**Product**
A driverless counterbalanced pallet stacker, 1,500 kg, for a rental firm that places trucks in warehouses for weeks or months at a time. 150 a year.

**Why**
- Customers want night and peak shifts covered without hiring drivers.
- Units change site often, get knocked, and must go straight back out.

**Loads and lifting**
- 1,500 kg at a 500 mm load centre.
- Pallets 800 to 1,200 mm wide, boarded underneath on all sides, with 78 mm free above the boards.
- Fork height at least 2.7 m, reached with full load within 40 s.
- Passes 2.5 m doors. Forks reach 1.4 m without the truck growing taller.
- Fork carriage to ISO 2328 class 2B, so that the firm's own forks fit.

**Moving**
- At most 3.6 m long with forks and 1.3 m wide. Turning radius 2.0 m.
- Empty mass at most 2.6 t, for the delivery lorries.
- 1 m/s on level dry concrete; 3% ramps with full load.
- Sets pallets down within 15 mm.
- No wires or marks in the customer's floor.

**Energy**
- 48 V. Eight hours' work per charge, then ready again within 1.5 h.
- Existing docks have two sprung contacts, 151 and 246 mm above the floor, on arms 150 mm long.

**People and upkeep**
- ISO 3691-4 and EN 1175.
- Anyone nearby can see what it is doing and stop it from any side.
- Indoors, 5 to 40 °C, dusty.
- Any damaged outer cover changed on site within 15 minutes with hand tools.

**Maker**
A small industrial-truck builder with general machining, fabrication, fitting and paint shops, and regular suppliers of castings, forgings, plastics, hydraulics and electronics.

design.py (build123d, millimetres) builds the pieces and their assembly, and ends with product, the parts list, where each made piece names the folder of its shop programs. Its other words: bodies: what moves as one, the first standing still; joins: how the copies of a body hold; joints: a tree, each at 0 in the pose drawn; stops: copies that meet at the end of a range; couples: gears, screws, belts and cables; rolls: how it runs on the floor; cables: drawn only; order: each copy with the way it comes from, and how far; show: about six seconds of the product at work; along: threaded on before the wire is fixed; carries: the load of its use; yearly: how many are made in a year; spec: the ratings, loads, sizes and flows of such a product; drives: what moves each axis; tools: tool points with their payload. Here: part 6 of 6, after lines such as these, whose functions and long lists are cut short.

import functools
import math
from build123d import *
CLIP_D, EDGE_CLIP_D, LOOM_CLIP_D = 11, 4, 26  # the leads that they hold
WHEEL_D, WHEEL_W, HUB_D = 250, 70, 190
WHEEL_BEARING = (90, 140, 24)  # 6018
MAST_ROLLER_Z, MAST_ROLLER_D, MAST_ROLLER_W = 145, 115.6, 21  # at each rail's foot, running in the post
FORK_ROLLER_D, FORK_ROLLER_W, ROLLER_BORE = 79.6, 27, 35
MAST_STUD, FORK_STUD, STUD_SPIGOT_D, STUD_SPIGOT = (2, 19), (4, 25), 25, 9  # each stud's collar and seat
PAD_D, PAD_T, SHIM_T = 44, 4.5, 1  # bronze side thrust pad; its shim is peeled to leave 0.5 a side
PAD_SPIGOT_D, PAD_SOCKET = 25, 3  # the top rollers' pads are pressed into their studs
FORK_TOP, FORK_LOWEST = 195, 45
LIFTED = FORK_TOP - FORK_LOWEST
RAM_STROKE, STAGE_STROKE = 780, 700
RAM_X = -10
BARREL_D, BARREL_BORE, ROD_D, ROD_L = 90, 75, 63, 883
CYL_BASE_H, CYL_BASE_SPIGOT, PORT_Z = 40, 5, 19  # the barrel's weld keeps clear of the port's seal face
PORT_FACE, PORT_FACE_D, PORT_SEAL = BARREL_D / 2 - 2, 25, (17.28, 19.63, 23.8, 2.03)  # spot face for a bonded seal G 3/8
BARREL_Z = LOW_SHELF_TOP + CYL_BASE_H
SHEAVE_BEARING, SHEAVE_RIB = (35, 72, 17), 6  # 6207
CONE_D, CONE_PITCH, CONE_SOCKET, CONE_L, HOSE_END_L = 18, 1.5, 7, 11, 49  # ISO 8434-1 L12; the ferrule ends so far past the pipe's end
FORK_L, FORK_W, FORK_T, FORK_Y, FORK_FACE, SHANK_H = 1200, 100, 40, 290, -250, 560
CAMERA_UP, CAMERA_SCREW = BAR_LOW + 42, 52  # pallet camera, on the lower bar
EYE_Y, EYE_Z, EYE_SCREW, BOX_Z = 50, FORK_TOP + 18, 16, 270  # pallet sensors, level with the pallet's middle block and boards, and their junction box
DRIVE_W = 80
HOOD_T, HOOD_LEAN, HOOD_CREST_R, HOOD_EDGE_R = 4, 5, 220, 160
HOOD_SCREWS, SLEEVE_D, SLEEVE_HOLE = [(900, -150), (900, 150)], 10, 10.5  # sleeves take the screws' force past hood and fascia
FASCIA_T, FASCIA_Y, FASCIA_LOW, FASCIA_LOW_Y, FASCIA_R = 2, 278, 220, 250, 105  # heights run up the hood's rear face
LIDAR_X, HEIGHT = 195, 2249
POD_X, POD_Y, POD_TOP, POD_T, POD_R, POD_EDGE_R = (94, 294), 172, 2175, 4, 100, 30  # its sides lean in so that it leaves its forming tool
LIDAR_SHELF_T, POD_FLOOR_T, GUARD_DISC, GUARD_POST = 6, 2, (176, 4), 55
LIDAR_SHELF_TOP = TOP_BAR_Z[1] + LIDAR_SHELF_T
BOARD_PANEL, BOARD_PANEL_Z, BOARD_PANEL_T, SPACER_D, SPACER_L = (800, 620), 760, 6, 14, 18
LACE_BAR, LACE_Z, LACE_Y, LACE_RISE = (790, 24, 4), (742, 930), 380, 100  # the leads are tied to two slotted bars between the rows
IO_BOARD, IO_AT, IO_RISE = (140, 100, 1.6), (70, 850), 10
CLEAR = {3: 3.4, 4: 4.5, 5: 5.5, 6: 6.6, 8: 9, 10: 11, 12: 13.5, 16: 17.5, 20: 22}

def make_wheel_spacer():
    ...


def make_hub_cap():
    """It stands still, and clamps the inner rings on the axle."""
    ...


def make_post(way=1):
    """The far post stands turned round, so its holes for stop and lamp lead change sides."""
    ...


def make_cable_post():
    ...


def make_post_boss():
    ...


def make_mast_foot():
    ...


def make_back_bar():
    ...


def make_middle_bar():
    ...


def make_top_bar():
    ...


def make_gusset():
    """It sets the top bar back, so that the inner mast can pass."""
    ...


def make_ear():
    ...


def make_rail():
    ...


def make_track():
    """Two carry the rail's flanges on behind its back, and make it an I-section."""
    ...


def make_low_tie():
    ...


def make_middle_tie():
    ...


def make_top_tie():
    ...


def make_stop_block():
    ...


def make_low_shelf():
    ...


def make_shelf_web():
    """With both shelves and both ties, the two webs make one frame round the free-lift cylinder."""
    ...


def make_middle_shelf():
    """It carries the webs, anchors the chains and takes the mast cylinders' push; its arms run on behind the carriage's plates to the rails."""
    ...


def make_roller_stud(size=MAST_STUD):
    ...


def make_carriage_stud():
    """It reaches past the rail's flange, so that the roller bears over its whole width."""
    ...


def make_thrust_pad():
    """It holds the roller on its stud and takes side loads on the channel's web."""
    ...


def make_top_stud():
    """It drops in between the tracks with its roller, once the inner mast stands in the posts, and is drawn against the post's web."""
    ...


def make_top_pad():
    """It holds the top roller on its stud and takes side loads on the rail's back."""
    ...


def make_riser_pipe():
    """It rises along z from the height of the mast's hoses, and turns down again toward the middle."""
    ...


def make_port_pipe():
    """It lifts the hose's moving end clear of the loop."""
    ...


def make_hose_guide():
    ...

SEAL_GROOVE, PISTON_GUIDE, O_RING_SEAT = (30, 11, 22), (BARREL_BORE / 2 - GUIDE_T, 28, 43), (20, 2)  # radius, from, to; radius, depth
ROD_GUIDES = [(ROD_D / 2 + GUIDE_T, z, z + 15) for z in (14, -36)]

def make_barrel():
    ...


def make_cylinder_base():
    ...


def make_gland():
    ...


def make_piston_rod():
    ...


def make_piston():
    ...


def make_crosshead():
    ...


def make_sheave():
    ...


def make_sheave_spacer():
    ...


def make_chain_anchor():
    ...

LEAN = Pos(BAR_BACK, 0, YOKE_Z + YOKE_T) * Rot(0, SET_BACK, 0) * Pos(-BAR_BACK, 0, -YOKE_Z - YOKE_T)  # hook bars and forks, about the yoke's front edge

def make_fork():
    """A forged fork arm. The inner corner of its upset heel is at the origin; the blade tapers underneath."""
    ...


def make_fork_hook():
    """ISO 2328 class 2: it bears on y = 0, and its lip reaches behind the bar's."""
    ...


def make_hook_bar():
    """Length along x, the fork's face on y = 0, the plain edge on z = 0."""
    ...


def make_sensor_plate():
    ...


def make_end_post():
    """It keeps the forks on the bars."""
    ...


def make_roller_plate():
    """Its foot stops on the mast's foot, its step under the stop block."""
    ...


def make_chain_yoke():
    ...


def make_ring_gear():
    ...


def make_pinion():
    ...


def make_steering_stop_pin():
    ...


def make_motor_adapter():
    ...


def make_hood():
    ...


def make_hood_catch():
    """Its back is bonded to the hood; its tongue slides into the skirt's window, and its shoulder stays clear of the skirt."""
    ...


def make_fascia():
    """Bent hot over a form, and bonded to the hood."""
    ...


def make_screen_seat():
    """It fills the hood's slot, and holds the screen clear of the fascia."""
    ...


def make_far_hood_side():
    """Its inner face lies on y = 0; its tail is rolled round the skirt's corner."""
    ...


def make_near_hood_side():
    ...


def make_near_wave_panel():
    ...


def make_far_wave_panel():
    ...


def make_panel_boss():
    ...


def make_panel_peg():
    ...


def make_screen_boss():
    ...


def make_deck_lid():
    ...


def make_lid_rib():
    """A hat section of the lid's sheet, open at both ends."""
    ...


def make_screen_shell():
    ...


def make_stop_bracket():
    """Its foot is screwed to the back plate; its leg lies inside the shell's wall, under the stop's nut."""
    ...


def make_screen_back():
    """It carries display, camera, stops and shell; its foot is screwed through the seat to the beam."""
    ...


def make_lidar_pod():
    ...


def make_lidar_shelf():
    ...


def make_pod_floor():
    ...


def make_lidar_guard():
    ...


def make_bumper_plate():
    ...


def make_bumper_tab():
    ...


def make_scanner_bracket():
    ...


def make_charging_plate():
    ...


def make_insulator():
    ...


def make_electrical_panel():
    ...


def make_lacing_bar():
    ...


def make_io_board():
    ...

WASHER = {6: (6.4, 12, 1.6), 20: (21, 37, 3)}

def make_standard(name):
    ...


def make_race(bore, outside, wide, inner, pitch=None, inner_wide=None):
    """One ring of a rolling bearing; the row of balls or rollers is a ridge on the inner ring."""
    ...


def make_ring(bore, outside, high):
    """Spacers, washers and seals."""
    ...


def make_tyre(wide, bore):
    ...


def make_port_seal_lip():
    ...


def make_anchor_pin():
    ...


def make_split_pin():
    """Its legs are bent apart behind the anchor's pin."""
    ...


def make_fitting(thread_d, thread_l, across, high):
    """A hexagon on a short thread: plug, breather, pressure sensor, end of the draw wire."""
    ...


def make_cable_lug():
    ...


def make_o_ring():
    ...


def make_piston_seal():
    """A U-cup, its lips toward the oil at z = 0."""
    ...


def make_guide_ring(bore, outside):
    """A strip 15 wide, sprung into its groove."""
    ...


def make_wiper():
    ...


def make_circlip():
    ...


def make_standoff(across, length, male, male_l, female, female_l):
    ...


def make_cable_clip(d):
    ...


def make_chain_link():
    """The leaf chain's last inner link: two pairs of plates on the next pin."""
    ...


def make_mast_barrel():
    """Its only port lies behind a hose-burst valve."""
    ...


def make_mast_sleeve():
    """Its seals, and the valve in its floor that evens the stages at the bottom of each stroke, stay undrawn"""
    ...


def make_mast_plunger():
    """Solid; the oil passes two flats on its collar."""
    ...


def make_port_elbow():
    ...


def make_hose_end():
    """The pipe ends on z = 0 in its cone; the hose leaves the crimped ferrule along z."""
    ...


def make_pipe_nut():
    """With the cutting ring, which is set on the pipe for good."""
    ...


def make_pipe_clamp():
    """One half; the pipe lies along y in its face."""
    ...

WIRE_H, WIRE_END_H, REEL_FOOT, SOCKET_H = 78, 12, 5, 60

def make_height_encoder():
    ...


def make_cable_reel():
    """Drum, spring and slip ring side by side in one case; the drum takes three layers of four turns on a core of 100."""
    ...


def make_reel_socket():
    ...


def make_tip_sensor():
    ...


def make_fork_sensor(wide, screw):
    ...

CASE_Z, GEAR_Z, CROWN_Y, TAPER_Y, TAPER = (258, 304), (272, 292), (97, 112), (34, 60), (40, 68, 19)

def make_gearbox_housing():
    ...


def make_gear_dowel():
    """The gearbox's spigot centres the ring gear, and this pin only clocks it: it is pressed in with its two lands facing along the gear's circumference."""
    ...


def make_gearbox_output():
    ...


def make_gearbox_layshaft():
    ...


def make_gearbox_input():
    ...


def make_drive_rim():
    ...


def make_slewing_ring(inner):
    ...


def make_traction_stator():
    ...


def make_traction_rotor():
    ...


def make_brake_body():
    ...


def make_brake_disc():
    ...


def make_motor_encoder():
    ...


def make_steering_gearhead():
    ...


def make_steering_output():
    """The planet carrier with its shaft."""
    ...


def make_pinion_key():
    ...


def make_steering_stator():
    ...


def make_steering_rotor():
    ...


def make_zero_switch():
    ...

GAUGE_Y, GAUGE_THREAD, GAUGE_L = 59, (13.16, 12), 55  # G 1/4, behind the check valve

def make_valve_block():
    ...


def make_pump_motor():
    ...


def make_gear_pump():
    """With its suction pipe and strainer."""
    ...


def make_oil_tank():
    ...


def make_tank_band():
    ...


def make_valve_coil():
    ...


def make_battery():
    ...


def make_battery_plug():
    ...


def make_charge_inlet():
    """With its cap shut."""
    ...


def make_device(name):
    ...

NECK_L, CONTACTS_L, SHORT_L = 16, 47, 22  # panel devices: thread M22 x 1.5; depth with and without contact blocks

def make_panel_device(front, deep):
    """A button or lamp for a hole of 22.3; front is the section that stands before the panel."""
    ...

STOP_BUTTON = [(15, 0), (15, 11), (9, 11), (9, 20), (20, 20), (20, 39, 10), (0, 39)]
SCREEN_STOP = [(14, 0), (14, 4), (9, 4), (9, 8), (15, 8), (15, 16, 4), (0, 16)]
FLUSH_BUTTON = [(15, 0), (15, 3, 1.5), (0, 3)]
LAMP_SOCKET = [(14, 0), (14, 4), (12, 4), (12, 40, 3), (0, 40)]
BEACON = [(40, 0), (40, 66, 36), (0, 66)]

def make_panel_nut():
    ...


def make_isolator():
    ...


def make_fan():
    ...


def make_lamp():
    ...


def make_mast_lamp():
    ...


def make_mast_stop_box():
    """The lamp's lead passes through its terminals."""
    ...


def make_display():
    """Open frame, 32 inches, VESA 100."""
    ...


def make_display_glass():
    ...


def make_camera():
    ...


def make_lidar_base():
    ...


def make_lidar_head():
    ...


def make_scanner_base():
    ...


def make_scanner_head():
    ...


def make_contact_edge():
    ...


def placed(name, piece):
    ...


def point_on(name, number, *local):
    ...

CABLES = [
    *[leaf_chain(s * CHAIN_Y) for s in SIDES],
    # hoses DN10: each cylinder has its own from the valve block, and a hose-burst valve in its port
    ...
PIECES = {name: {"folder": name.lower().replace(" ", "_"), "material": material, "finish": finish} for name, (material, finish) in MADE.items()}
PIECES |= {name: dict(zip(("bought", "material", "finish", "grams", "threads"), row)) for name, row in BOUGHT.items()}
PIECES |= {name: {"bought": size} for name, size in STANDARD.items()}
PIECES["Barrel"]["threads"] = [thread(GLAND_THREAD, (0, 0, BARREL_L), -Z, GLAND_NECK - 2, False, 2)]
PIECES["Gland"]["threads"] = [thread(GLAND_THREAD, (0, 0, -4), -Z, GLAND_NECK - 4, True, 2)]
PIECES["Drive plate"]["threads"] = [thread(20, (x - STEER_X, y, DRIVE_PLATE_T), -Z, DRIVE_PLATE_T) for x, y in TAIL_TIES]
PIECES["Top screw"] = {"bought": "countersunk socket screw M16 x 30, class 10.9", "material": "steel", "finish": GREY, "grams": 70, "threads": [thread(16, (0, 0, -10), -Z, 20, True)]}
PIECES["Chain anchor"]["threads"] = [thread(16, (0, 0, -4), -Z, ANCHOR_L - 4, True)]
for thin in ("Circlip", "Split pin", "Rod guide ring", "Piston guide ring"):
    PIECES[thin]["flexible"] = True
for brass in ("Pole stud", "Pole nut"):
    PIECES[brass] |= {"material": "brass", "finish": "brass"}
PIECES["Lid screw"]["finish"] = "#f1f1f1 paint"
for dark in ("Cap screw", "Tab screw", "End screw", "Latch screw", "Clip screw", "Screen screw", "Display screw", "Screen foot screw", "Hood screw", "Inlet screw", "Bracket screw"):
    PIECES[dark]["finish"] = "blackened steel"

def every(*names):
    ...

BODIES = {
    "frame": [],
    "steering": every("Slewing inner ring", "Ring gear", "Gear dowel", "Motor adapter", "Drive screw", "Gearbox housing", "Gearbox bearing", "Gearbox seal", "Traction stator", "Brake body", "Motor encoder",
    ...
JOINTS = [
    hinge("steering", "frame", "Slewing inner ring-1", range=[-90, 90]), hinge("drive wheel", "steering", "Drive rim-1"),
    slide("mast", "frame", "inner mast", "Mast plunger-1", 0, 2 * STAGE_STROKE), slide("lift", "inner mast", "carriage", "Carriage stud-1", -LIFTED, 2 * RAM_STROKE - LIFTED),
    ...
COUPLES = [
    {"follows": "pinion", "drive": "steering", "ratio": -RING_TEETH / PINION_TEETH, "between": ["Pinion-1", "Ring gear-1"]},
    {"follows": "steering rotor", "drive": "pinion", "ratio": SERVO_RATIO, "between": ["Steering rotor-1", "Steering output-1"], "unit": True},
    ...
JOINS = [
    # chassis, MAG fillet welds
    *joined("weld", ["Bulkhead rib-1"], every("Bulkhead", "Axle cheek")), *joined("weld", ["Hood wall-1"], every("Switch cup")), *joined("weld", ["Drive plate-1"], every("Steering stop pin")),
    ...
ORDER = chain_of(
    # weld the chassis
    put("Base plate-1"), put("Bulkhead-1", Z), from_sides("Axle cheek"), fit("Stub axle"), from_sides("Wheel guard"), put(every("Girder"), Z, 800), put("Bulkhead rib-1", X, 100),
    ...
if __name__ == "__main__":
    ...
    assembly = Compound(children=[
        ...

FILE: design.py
        *placed("Load tyre", make_tyre(WHEEL_W, HUB_D + 0.1)),  # Load tyre
        *placed("Wheel spacer", make_wheel_spacer()),  # Wheel spacer
        *placed("Wheel bearing inner", make_race(*WHEEL_BEARING, True)),  # Wheel bearing inner
        *placed("Wheel bearing outer", make_race(*WHEEL_BEARING, False)),  # Wheel bearing outer
        *placed("Hub cap", make_hub_cap()),  # Hub cap
        *placed("Cap screw", make_standard("Cap screw")),  # Cap screw
        *placed("Post", make_post()),  # Post
        *placed("Cable post", make_cable_post()),  # Cable post
        *placed("Mast foot", make_mast_foot()),  # Mast foot
        *placed("Back bar", make_back_bar()),  # Back bar
        *placed("Middle bar", make_middle_bar()),  # Middle bar
        *placed("Top bar", make_top_bar()),  # Top bar
        *placed("Gusset", make_gusset()),  # Gusset
        *placed("Ear", make_ear()),  # Ear
        *placed("Post boss", make_post_boss()),  # Post boss
        *placed("Mast stop box", make_mast_stop_box()),  # Mast stop box
        *placed("Mast stop", make_panel_device(STOP_BUTTON, CONTACTS_L)),  # Mast stop
        *placed("Mast lamp", make_mast_lamp()),  # Mast lamp
        *placed("Post screw", make_standard("Post screw")),  # Post screw
        *placed("Top stud", make_top_stud()),  # Top stud
        *placed("Top roller inner", make_race(ROLLER_BORE, FORK_ROLLER_D, MAST_ROLLER_W, True, 54, MAST_STUD[1])),  # Top roller inner
        *placed("Top roller", make_race(ROLLER_BORE, FORK_ROLLER_D, MAST_ROLLER_W, False, 54, MAST_STUD[1])),  # Top roller
        *placed("Top shim", make_ring(PAD_SPIGOT_D + 0.2, PAD_D, SHIM_T)),  # Top shim
        *placed("Top pad", make_top_pad()),  # Top pad
        *placed("Top screw", make_standard("Top screw")),  # Top screw
        *placed("Mast screw", make_standard("Mast screw")),  # Mast screw
        *placed("Mast dowel", make_standard("Mast dowel")),  # Mast dowel
        *placed("Mast barrel", make_mast_barrel()),  # Mast barrel
        *placed("Mast sleeve", make_mast_sleeve()),  # Mast sleeve
        *placed("Mast plunger", make_mast_plunger()),  # Mast plunger
        *placed("Foot screw", make_standard("Foot screw")),  # Foot screw
        *placed("Height encoder", make_height_encoder()),  # Height encoder
        *placed("Cable reel", make_cable_reel()),  # Cable reel
        *placed("Reel socket", make_reel_socket()),  # Reel socket
        *placed("Reel screw", make_standard("Reel screw")),  # Reel screw
        *placed("Cable clip", make_cable_clip(CLIP_D)),  # Cable clip
        *placed("Edge clip", make_cable_clip(EDGE_CLIP_D)),  # Edge clip
        *placed("Loom clip", make_cable_clip(LOOM_CLIP_D)),  # Loom clip
        *placed("Clip screw", make_standard("Clip screw")),  # Clip screw
        *placed("Rail", make_rail()),  # Rail
        *placed("Track", make_track()),  # Track
        *placed("Low tie", make_low_tie()),  # Low tie
        *placed("Middle tie", make_middle_tie()),  # Middle tie
        *placed("Top tie", make_top_tie()),  # Top tie
        *placed("Low shelf", make_low_shelf()),  # Low shelf
        *placed("Shelf web", make_shelf_web()),  # Shelf web
        *placed("Stop block", make_stop_block()),  # Stop block
        *placed("Middle shelf", make_middle_shelf()),  # Middle shelf

        *placed("Shelf screw", make_standard("Shelf screw")),  # Shelf screw
        *placed("Roller stud", make_roller_stud()),  # Roller stud
        *placed("Carriage stud", make_carriage_stud()),  # Carriage stud
        *placed("Pad shim", make_ring(CLEAR[6], PAD_D, SHIM_T)),  # Pad shim
        *placed("Thrust pad", make_thrust_pad()),  # Thrust pad
        *placed("Pad screw", make_standard("Pad screw")),  # Pad screw
        *placed("Mast roller inner", make_race(ROLLER_BORE, MAST_ROLLER_D, MAST_ROLLER_W, True, 66, MAST_STUD[1])),  # Mast roller inner
        *placed("Mast roller", make_race(ROLLER_BORE, MAST_ROLLER_D, MAST_ROLLER_W, False, 66, MAST_STUD[1])),  # Mast roller
        *placed("Fork roller inner", make_race(ROLLER_BORE, FORK_ROLLER_D, FORK_ROLLER_W, True, 54, FORK_STUD[1])),  # Fork roller inner
        *placed("Fork roller", make_race(ROLLER_BORE, FORK_ROLLER_D, FORK_ROLLER_W, False, 54, FORK_STUD[1])),  # Fork roller
        *placed("Cylinder base", make_cylinder_base()),  # Cylinder base
        *placed("Barrel", make_barrel()),  # Barrel
        *placed("Gland", make_gland()),  # Gland
        *placed("Wiper", make_wiper()),  # Wiper
        *placed("Rod guide ring", make_guide_ring(ROD_D + 0.06, 2 * ROD_GUIDES[0][0])),  # Rod guide ring
        *placed("Breather", make_fitting(5, 5, 8, 4)),  # Breather
        *placed("Port seal ring", make_ring(*PORT_SEAL[1:])),  # Port seal ring
        *placed("Port seal lip", make_port_seal_lip()),  # Port seal lip
        *placed("Port elbow", make_port_elbow()),  # Port elbow
        *placed("Port pipe", make_port_pipe()),  # Port pipe
        *placed("Riser pipe", make_riser_pipe()),  # Riser pipe
        *placed("Hose guide", make_hose_guide()),  # Hose guide
        *placed("Pipe nut", make_pipe_nut()),  # Pipe nut
        *placed("Hose end", make_hose_end()),  # Hose end
        *placed("Pipe clamp", make_pipe_clamp()),  # Pipe clamp
        *placed("Clamp screw", make_standard("Clamp screw")),  # Clamp screw
        *placed("Piston rod", make_piston_rod()),  # Piston rod
        *placed("Piston", make_piston()),  # Piston
        *placed("Piston screw", make_standard("Piston screw")),  # Piston screw
        *placed("Piston seal", make_piston_seal()),  # Piston seal
        *placed("Piston guide ring", make_guide_ring(2 * PISTON_GUIDE[0], BARREL_BORE - 0.06)),  # Piston guide ring
        *placed("Piston O-ring", make_o_ring()),  # Piston O-ring
        *placed("Crosshead", make_crosshead()),  # Crosshead
        *placed("Crosshead screw", make_standard("Crosshead screw")),  # Crosshead screw
        *placed("Sheave", make_sheave()),  # Sheave
        *placed("Sheave spacer", make_sheave_spacer()),  # Sheave spacer
        *placed("Circlip", make_circlip()),  # Circlip
        *placed("Sheave bearing inner", make_race(*SHEAVE_BEARING, True)),  # Sheave bearing inner
        *placed("Sheave bearing outer", make_race(*SHEAVE_BEARING, False)),  # Sheave bearing outer
        *placed("Chain anchor", make_chain_anchor()),  # Chain anchor
        *placed("Chain link", make_chain_link()),  # Chain link
        *placed("Anchor pin", make_anchor_pin()),  # Anchor pin
        *placed("Split pin", make_split_pin()),  # Split pin
        *placed("Anchor nut", make_standard("Anchor nut")),  # Anchor nut
        *placed("Hook bar", make_hook_bar()),  # Hook bar
        *placed("Roller plate", make_roller_plate()),  # Roller plate
        *placed("Chain yoke", make_chain_yoke()),  # Chain yoke
        *placed("Fork", make_fork()),  # Fork
        *placed("Tip sensor", make_tip_sensor()),  # Tip sensor
        *placed("Latch screw", make_standard("Latch screw")),  # Latch screw
        *placed("Fork hook", make_fork_hook()),  # Fork hook
        *placed("End post", make_end_post()),  # End post
        *placed("End screw", make_standard("End screw")),  # End screw
        *placed("Wire end", make_fitting(6, 9, 10, WIRE_END_H)),  # Wire end
        *placed("Fork sensor", make_fork_sensor(46, EYE_SCREW)),  # Fork sensor
        *placed("Pallet camera", make_fork_sensor(124, CAMERA_SCREW)),  # Pallet camera
        *placed("Sensor plate", make_sensor_plate()),  # Sensor plate
        *placed("Sensor box", make_fork_sensor(124, CAMERA_SCREW)),  # Sensor box
        *placed("Sensor screw", make_standard("Sensor screw")),  # Sensor screw
        *placed("Slewing outer ring", make_slewing_ring(False)),  # Slewing outer ring
        *placed("Slewing inner ring", make_slewing_ring(True)),  # Slewing inner ring
        *placed("Slewing screw", make_standard("Slewing screw")),  # Slewing screw
        *placed("Ring gear", make_ring_gear()),  # Ring gear
        *placed("Gear dowel", make_gear_dowel()),  # Gear dowel
        *placed("Motor adapter", make_motor_adapter()),  # Motor adapter
        *placed("Drive screw", make_standard("Drive screw")),  # Drive screw
        *placed("Gearbox housing", make_gearbox_housing()),  # Gearbox housing
        *placed("Gearbox input", make_gearbox_input()),  # Gearbox input
        *placed("Gearbox layshaft", make_gearbox_layshaft()),  # Gearbox layshaft
        *placed("Gearbox output", make_gearbox_output()),  # Gearbox output
        *placed("Gearbox bearing", make_ring(TAPER[0] + 0.04, *TAPER[1:])),  # Gearbox bearing
        *placed("Gearbox seal", make_ring(50, TAPER[1], 8)),  # Gearbox seal
        *placed("Drive rim", make_drive_rim()),  # Drive rim
        *placed("Drive tyre", make_tyre(DRIVE_W, HUB_D)),  # Drive tyre
        *placed("Wheel bolt", make_standard("Wheel bolt")),  # Wheel bolt
        *placed("Traction stator", make_traction_stator()),  # Traction stator
        *placed("Traction rotor", make_traction_rotor()),  # Traction rotor
        *placed("Brake body", make_brake_body()),  # Brake body
        *placed("Brake disc", make_brake_disc()),  # Brake disc
        *placed("Motor encoder", make_motor_encoder()),  # Motor encoder
        *placed("Motor screw", make_standard("Motor screw")),  # Motor screw
        *placed("Steering stop screw", make_standard("Steering stop screw")),  # Steering stop screw
        *placed("Steering stop pin", make_steering_stop_pin()),  # Steering stop pin
        *placed("Zero switch", make_zero_switch()),  # Zero switch
        *placed("Switch screw", make_standard("Switch screw")),  # Switch screw
        *placed("Steering gearhead", make_steering_gearhead()),  # Steering gearhead
        *placed("Steering output", make_steering_output()),  # Steering output
        *placed("Steering stator", make_steering_stator()),  # Steering stator
        *placed("Steering rotor", make_steering_rotor()),  # Steering rotor
        *placed("Servo screw", make_standard("Servo screw")),  # Servo screw
        *placed("Pinion", make_pinion()),  # Pinion
        *placed("Pinion key", make_pinion_key()),  # Pinion key
        *placed("Pinion washer", make_ring(CLEAR[6], 22, 2)),  # Pinion washer
        *placed("Pinion screw", make_standard("Pinion screw")),  # Pinion screw
        *placed("Valve block", make_valve_block()),  # Valve block
        *placed("Pump motor", make_pump_motor()),  # Pump motor
        *placed("Pump motor screw", make_standard("Pump motor screw")),  # Pump motor screw
        *placed("Gear pump", make_gear_pump()),  # Gear pump
        *placed("Gear pump screw", make_standard("Gear pump screw")),  # Gear pump screw
        *placed("Oil tank", make_oil_tank()),  # Oil tank
        *placed("Tank band", make_tank_band()),  # Tank band
        *placed("Valve coil", make_valve_coil()),  # Valve coil
        *placed("Coil nut", make_standard("Coil nut")),  # Coil nut
        *placed("Pressure sensor", make_fitting(*GAUGE_THREAD, 22, GAUGE_L)),  # Pressure sensor
        *placed("Pump screw", make_standard("Pump screw")),  # Pump screw
        *placed("Battery", make_battery()),  # Battery
        *placed("Battery plug", make_battery_plug()),  # Battery plug
        *placed("Battery screw", make_standard("Battery screw")),  # Battery screw
        *placed("Electrical panel", make_electrical_panel()),  # Electrical panel
        *placed("Panel spacer", make_ring(CLEAR[6], SPACER_D, SPACER_L)),  # Panel spacer
        *placed("Panel screw", make_standard("Panel screw")),  # Panel screw
        *placed("Pump controller", make_device("Pump controller")),  # Pump controller
        *placed("Traction controller", make_device("Traction controller")),  # Traction controller
        *placed("Steering drive", make_device("Steering drive")),  # Steering drive
        *placed("Main contactor", make_device("Main contactor")),  # Main contactor
        *placed("Charge contactor", make_device("Charge contactor")),  # Charge contactor
        *placed("Fuse holder", make_device("Fuse holder")),  # Fuse holder
        *placed("Steering fuse", make_device("Steering fuse")),  # Steering fuse
        *placed("Converter", make_device("Converter")),  # Converter
        *placed("Safety controller", make_device("Safety controller")),  # Safety controller
        *placed("Safety relay", make_device("Safety relay")),  # Safety relay
        *placed("Computer", make_device("Computer")),  # Computer
        *placed("Network switch", make_device("Network switch")),  # Network switch
        *placed("Terminal strip", make_device("Terminal strip")),  # Terminal strip
        *placed("Sounder", make_device("Sounder")),  # Sounder
        *placed("Controller screw", make_standard("Controller screw")),  # Controller screw
        *placed("Device screw", make_standard("Device screw")),  # Device screw
        *placed("IO board", make_io_board()),  # IO board
        *placed("Board standoff", make_standoff(5.5, IO_RISE, 3, 5, 3, 7)),  # Board standoff
        *placed("Board screw", make_standard("Board screw")),  # Board screw
        *placed("Lacing post", make_standoff(10, LACE_RISE, 6, BOARD_PANEL_T, 6, 14)),  # Lacing post
        *placed("Lacing bar", make_lacing_bar()),  # Lacing bar
        *placed("Lacing screw", make_standard("Lacing screw")),  # Lacing screw
        *placed("Stop button", make_panel_device(STOP_BUTTON, CONTACTS_L)),  # Stop button
        *placed("Isolator", make_isolator()),  # Isolator
        *placed("Start button", make_panel_device(FLUSH_BUTTON, SHORT_L)),  # Start button
        *placed("Lamp socket", make_panel_device(LAMP_SOCKET, SHORT_L)),  # Lamp socket
        *placed("Charge inlet", make_charge_inlet()),  # Charge inlet
        *placed("Inlet screw", make_standard("Inlet screw")),  # Inlet screw
        *placed("Panel nut", make_panel_nut()),  # Panel nut
        *placed("Bumper plate", make_bumper_plate()),  # Bumper plate
        *placed("Bumper tab", make_bumper_tab()),  # Bumper tab
        *placed("Bumper screw", make_standard("Bumper screw")),  # Bumper screw
        *placed("Tab screw", make_standard("Tab screw")),  # Tab screw
        *placed("Contact edge", make_contact_edge()),  # Contact edge
        *placed("Scanner bracket", make_scanner_bracket()),  # Scanner bracket
        *placed("Scanner base", make_scanner_base()),  # Scanner base
        *placed("Scanner head", make_scanner_head()),  # Scanner head
        *placed("Scanner screw", make_standard("Scanner screw")),  # Scanner screw
        *placed("Insulator", make_insulator()),  # Insulator
        *placed("Charging plate", make_charging_plate()),  # Charging plate
        *placed("Pole stud", make_standard("Pole stud")),  # Pole stud
        *placed("Pole nut", make_standard("Pole nut")),  # Pole nut
        *placed("Cable lug", make_cable_lug()),  # Cable lug
        *placed("Insulator washer", make_standard("Insulator washer")),  # Insulator washer
        *placed("Insulator screw", make_standard("Insulator screw")),  # Insulator screw
        *placed("Near hood side", make_near_hood_side()),  # Near hood side
        *placed("Far hood side", make_far_hood_side()),  # Far hood side
        *placed("Side screw", make_standard("Side screw")),  # Side screw
        *placed("Fan", make_fan()),  # Fan
        *placed("Fan stud", make_standard("Fan stud")),  # Fan stud
        *placed("Fan nut", make_standard("Fan nut")),  # Fan nut
        *placed("Hood", make_hood()),  # Hood
        *placed("Hood catch", make_hood_catch()),  # Hood catch
        *placed("Fascia", make_fascia()),  # Fascia
        *placed("Lamp", make_lamp()),  # Lamp
        *placed("Lamp nut", make_standard("Lamp nut")),  # Lamp nut
        *placed("Hood sleeve", make_ring(CLEAR[6], SLEEVE_D, HOOD_T + FASCIA_T)),  # Hood sleeve
        *placed("Hood washer", make_ring(WASHER[6][0], 18, WASHER[6][2])),  # Hood washer
        *placed("Hood screw", make_standard("Hood screw")),  # Hood screw
        *placed("Near wave panel", make_near_wave_panel()),  # Near wave panel
        *placed("Far wave panel", make_far_wave_panel()),  # Far wave panel
        *placed("Panel boss", make_panel_boss()),  # Panel boss
        *placed("Panel peg", make_panel_peg()),  # Panel peg
        *placed("Boss screw", make_standard("Boss screw")),  # Boss screw
        *placed("Deck lid", make_deck_lid()),  # Deck lid
        *placed("Lid rib", make_lid_rib()),  # Lid rib
        *placed("Lid screw", make_standard("Lid screw")),  # Lid screw
        *placed("Screen shell", make_screen_shell()),  # Screen shell
        *placed("Screen back", make_screen_back()),  # Screen back
        *placed("Screen boss", make_screen_boss()),  # Screen boss
        *placed("Screen screw", make_standard("Screen screw")),  # Screen screw
        *placed("Display", make_display()),  # Display
        *placed("Display glass", make_display_glass()),  # Display glass
        *placed("Camera", make_camera()),  # Camera
        *placed("Display screw", make_standard("Display screw")),  # Display screw
        *placed("Screen stop", make_panel_device(SCREEN_STOP, CONTACTS_L)),  # Screen stop
        *placed("Stop bracket", make_stop_bracket()),  # Stop bracket
        *placed("Bracket screw", make_standard("Bracket screw")),  # Bracket screw
        *placed("Screen seat", make_screen_seat()),  # Screen seat
        *placed("Screen foot screw", make_standard("Screen foot screw")),  # Screen foot screw
        *placed("Lidar shelf", make_lidar_shelf()),  # Lidar shelf
        *placed("Lidar shelf screw", make_standard("Lidar shelf screw")),  # Lidar shelf screw
        *placed("Lidar base", make_lidar_base()),  # Lidar base
        *placed("Lidar head", make_lidar_head()),  # Lidar head
        *placed("Lidar screw", make_standard("Lidar screw")),  # Lidar screw
        *placed("Pod standoff", make_standoff(10, POD_TOP - POD_T - LIDAR_SHELF_TOP, 6, LIDAR_SHELF_T, 6, 12)),  # Pod standoff
        *placed("Lidar pod", make_lidar_pod()),  # Lidar pod
        *placed("Guard post", make_standoff(10, HEIGHT - GUARD_DISC[1] - POD_TOP, 6, 13, 4, 11)),  # Guard post
        *placed("Lidar guard", make_lidar_guard()),  # Lidar guard
        *placed("Guard screw", make_standard("Guard screw")),  # Guard screw
        *placed("Pod floor", make_pod_floor()),  # Pod floor
        *placed("Beacon", make_panel_device(BEACON, SHORT_L)),  # Beacon
        *placed("Pod screw", make_standard("Pod screw")),  # Pod screw
    ])

RATED_KG, LOAD_CENTRE = 1500, 500
product = {
    "name": "Driverless counterbalanced stacker, 1500 kg", "yearly": 150, "pieces": PIECES, "bodies": BODIES, "joins": JOINS, "joints": JOINTS, "couples": COUPLES,
    "stops": [{"joint": "lift", "at": -LIFTED, "between": ["Roller plate-1", "Mast foot-1"]}, {"joint": "lift", "at": 2 * RAM_STROKE - LIFTED, "between": ["Roller plate-1", "Stop block-1"]},
              *[{"joint": "mast", "at": end, "between": ["Mast plunger-1", "Mast sleeve-1"]} for end in (0, 2 * STAGE_STROKE)]],
    "drives": [
        # 7.2 N m x 32 x 0.92; 1.2 m/s on the wheel of 250
        {"joint": "drive wheel", "by": ["Traction stator-1", "Traction rotor-1"], "rated": 210, "peak": 550, "speed": 550, "brake": True},
        # 1.27 N m x 35 x 111 / 18 x 0.88
        {"joint": "steering", "by": ["Steering stator-1", "Steering rotor-1"], "rated": 240, "peak": 480, "speed": 83},
        # 100 bar, 105 at the relief valve, x 0.93: on the piston of 75, halved by the chains; on two telescopic cylinders of 1060 mm2. 20 L/min empty, 12 laden
        # The relief valve opens at 1980 kg on the forks; the truck would tip at 2420, or at 2140 with the load's centre at 600.
        # One pump feeds both. The rated load takes 82 bar in the free lift and 95 in the mast, so the mast rises last; their brake is the check valve
        {"joint": "lift", "by": ["Barrel-1", "Piston-1"], "rated": 20500, "peak": 21550, "speed": 150, "brake": True},
        {"joint": "mast", "by": ["Mast barrel-1", "Mast plunger-1"], "rated": 19750, "peak": 20700, "speed": 156, "brake": True}],
    "tools": [{"on": "Fork-1", "at": list((LEAN * Pos(FORK_FACE - LOAD_CENTRE, 0, FORK_TOP)).position), "payload_kg": RATED_KG}],
    "rolls": {"along": [1, 0, 0], "wheels": [["drive wheel", "Drive tyre-1"], ["near wheel", "Load tyre-1"], ["far wheel", "Load tyre-2"]], "driven_by": "drive wheel"},
    "carries": [{"on": every("Fork"), "newtons": round(RATED_KG * 9.81)}],
    "cables": CABLES, "order": ORDER,
    "show": [{"move": {"lift": 30 - LIFTED, "steering": 60}, "seconds": 0.8}, {"move": {"steering": 0}, "seconds": 0.5}, {"move": {"drive wheel": -360}, "seconds": 1},
             {"move": {"lift": 2 * RAM_STROKE - LIFTED}, "seconds": 1.2}, {"move": {"mast": 2 * STAGE_STROKE}, "seconds": 1.1}, {"move": {"mast": 0}, "seconds": 0.8},
             {"move": {"lift": 0, "drive wheel": 0}, "seconds": 1.1}],
    # 160 bar is the cylinder's proof pressure.
    "spec": {"size": [3188, 1170, HEIGHT], "grams": 2300000, "volts": 48, "run_hours": 8, "loads": [{"in": "Barrel-1", "bar": 160}],
             "flows": [{"of": "oil", "bar": 105, "in": list(point_on("Hose end", 2, 0, 0, HOSE_END_L - 3)), "out": [RAM_X, 0, BARREL_Z + CYL_BASE_SPIGOT + LIFTED / 4], "bore": 6}]}}
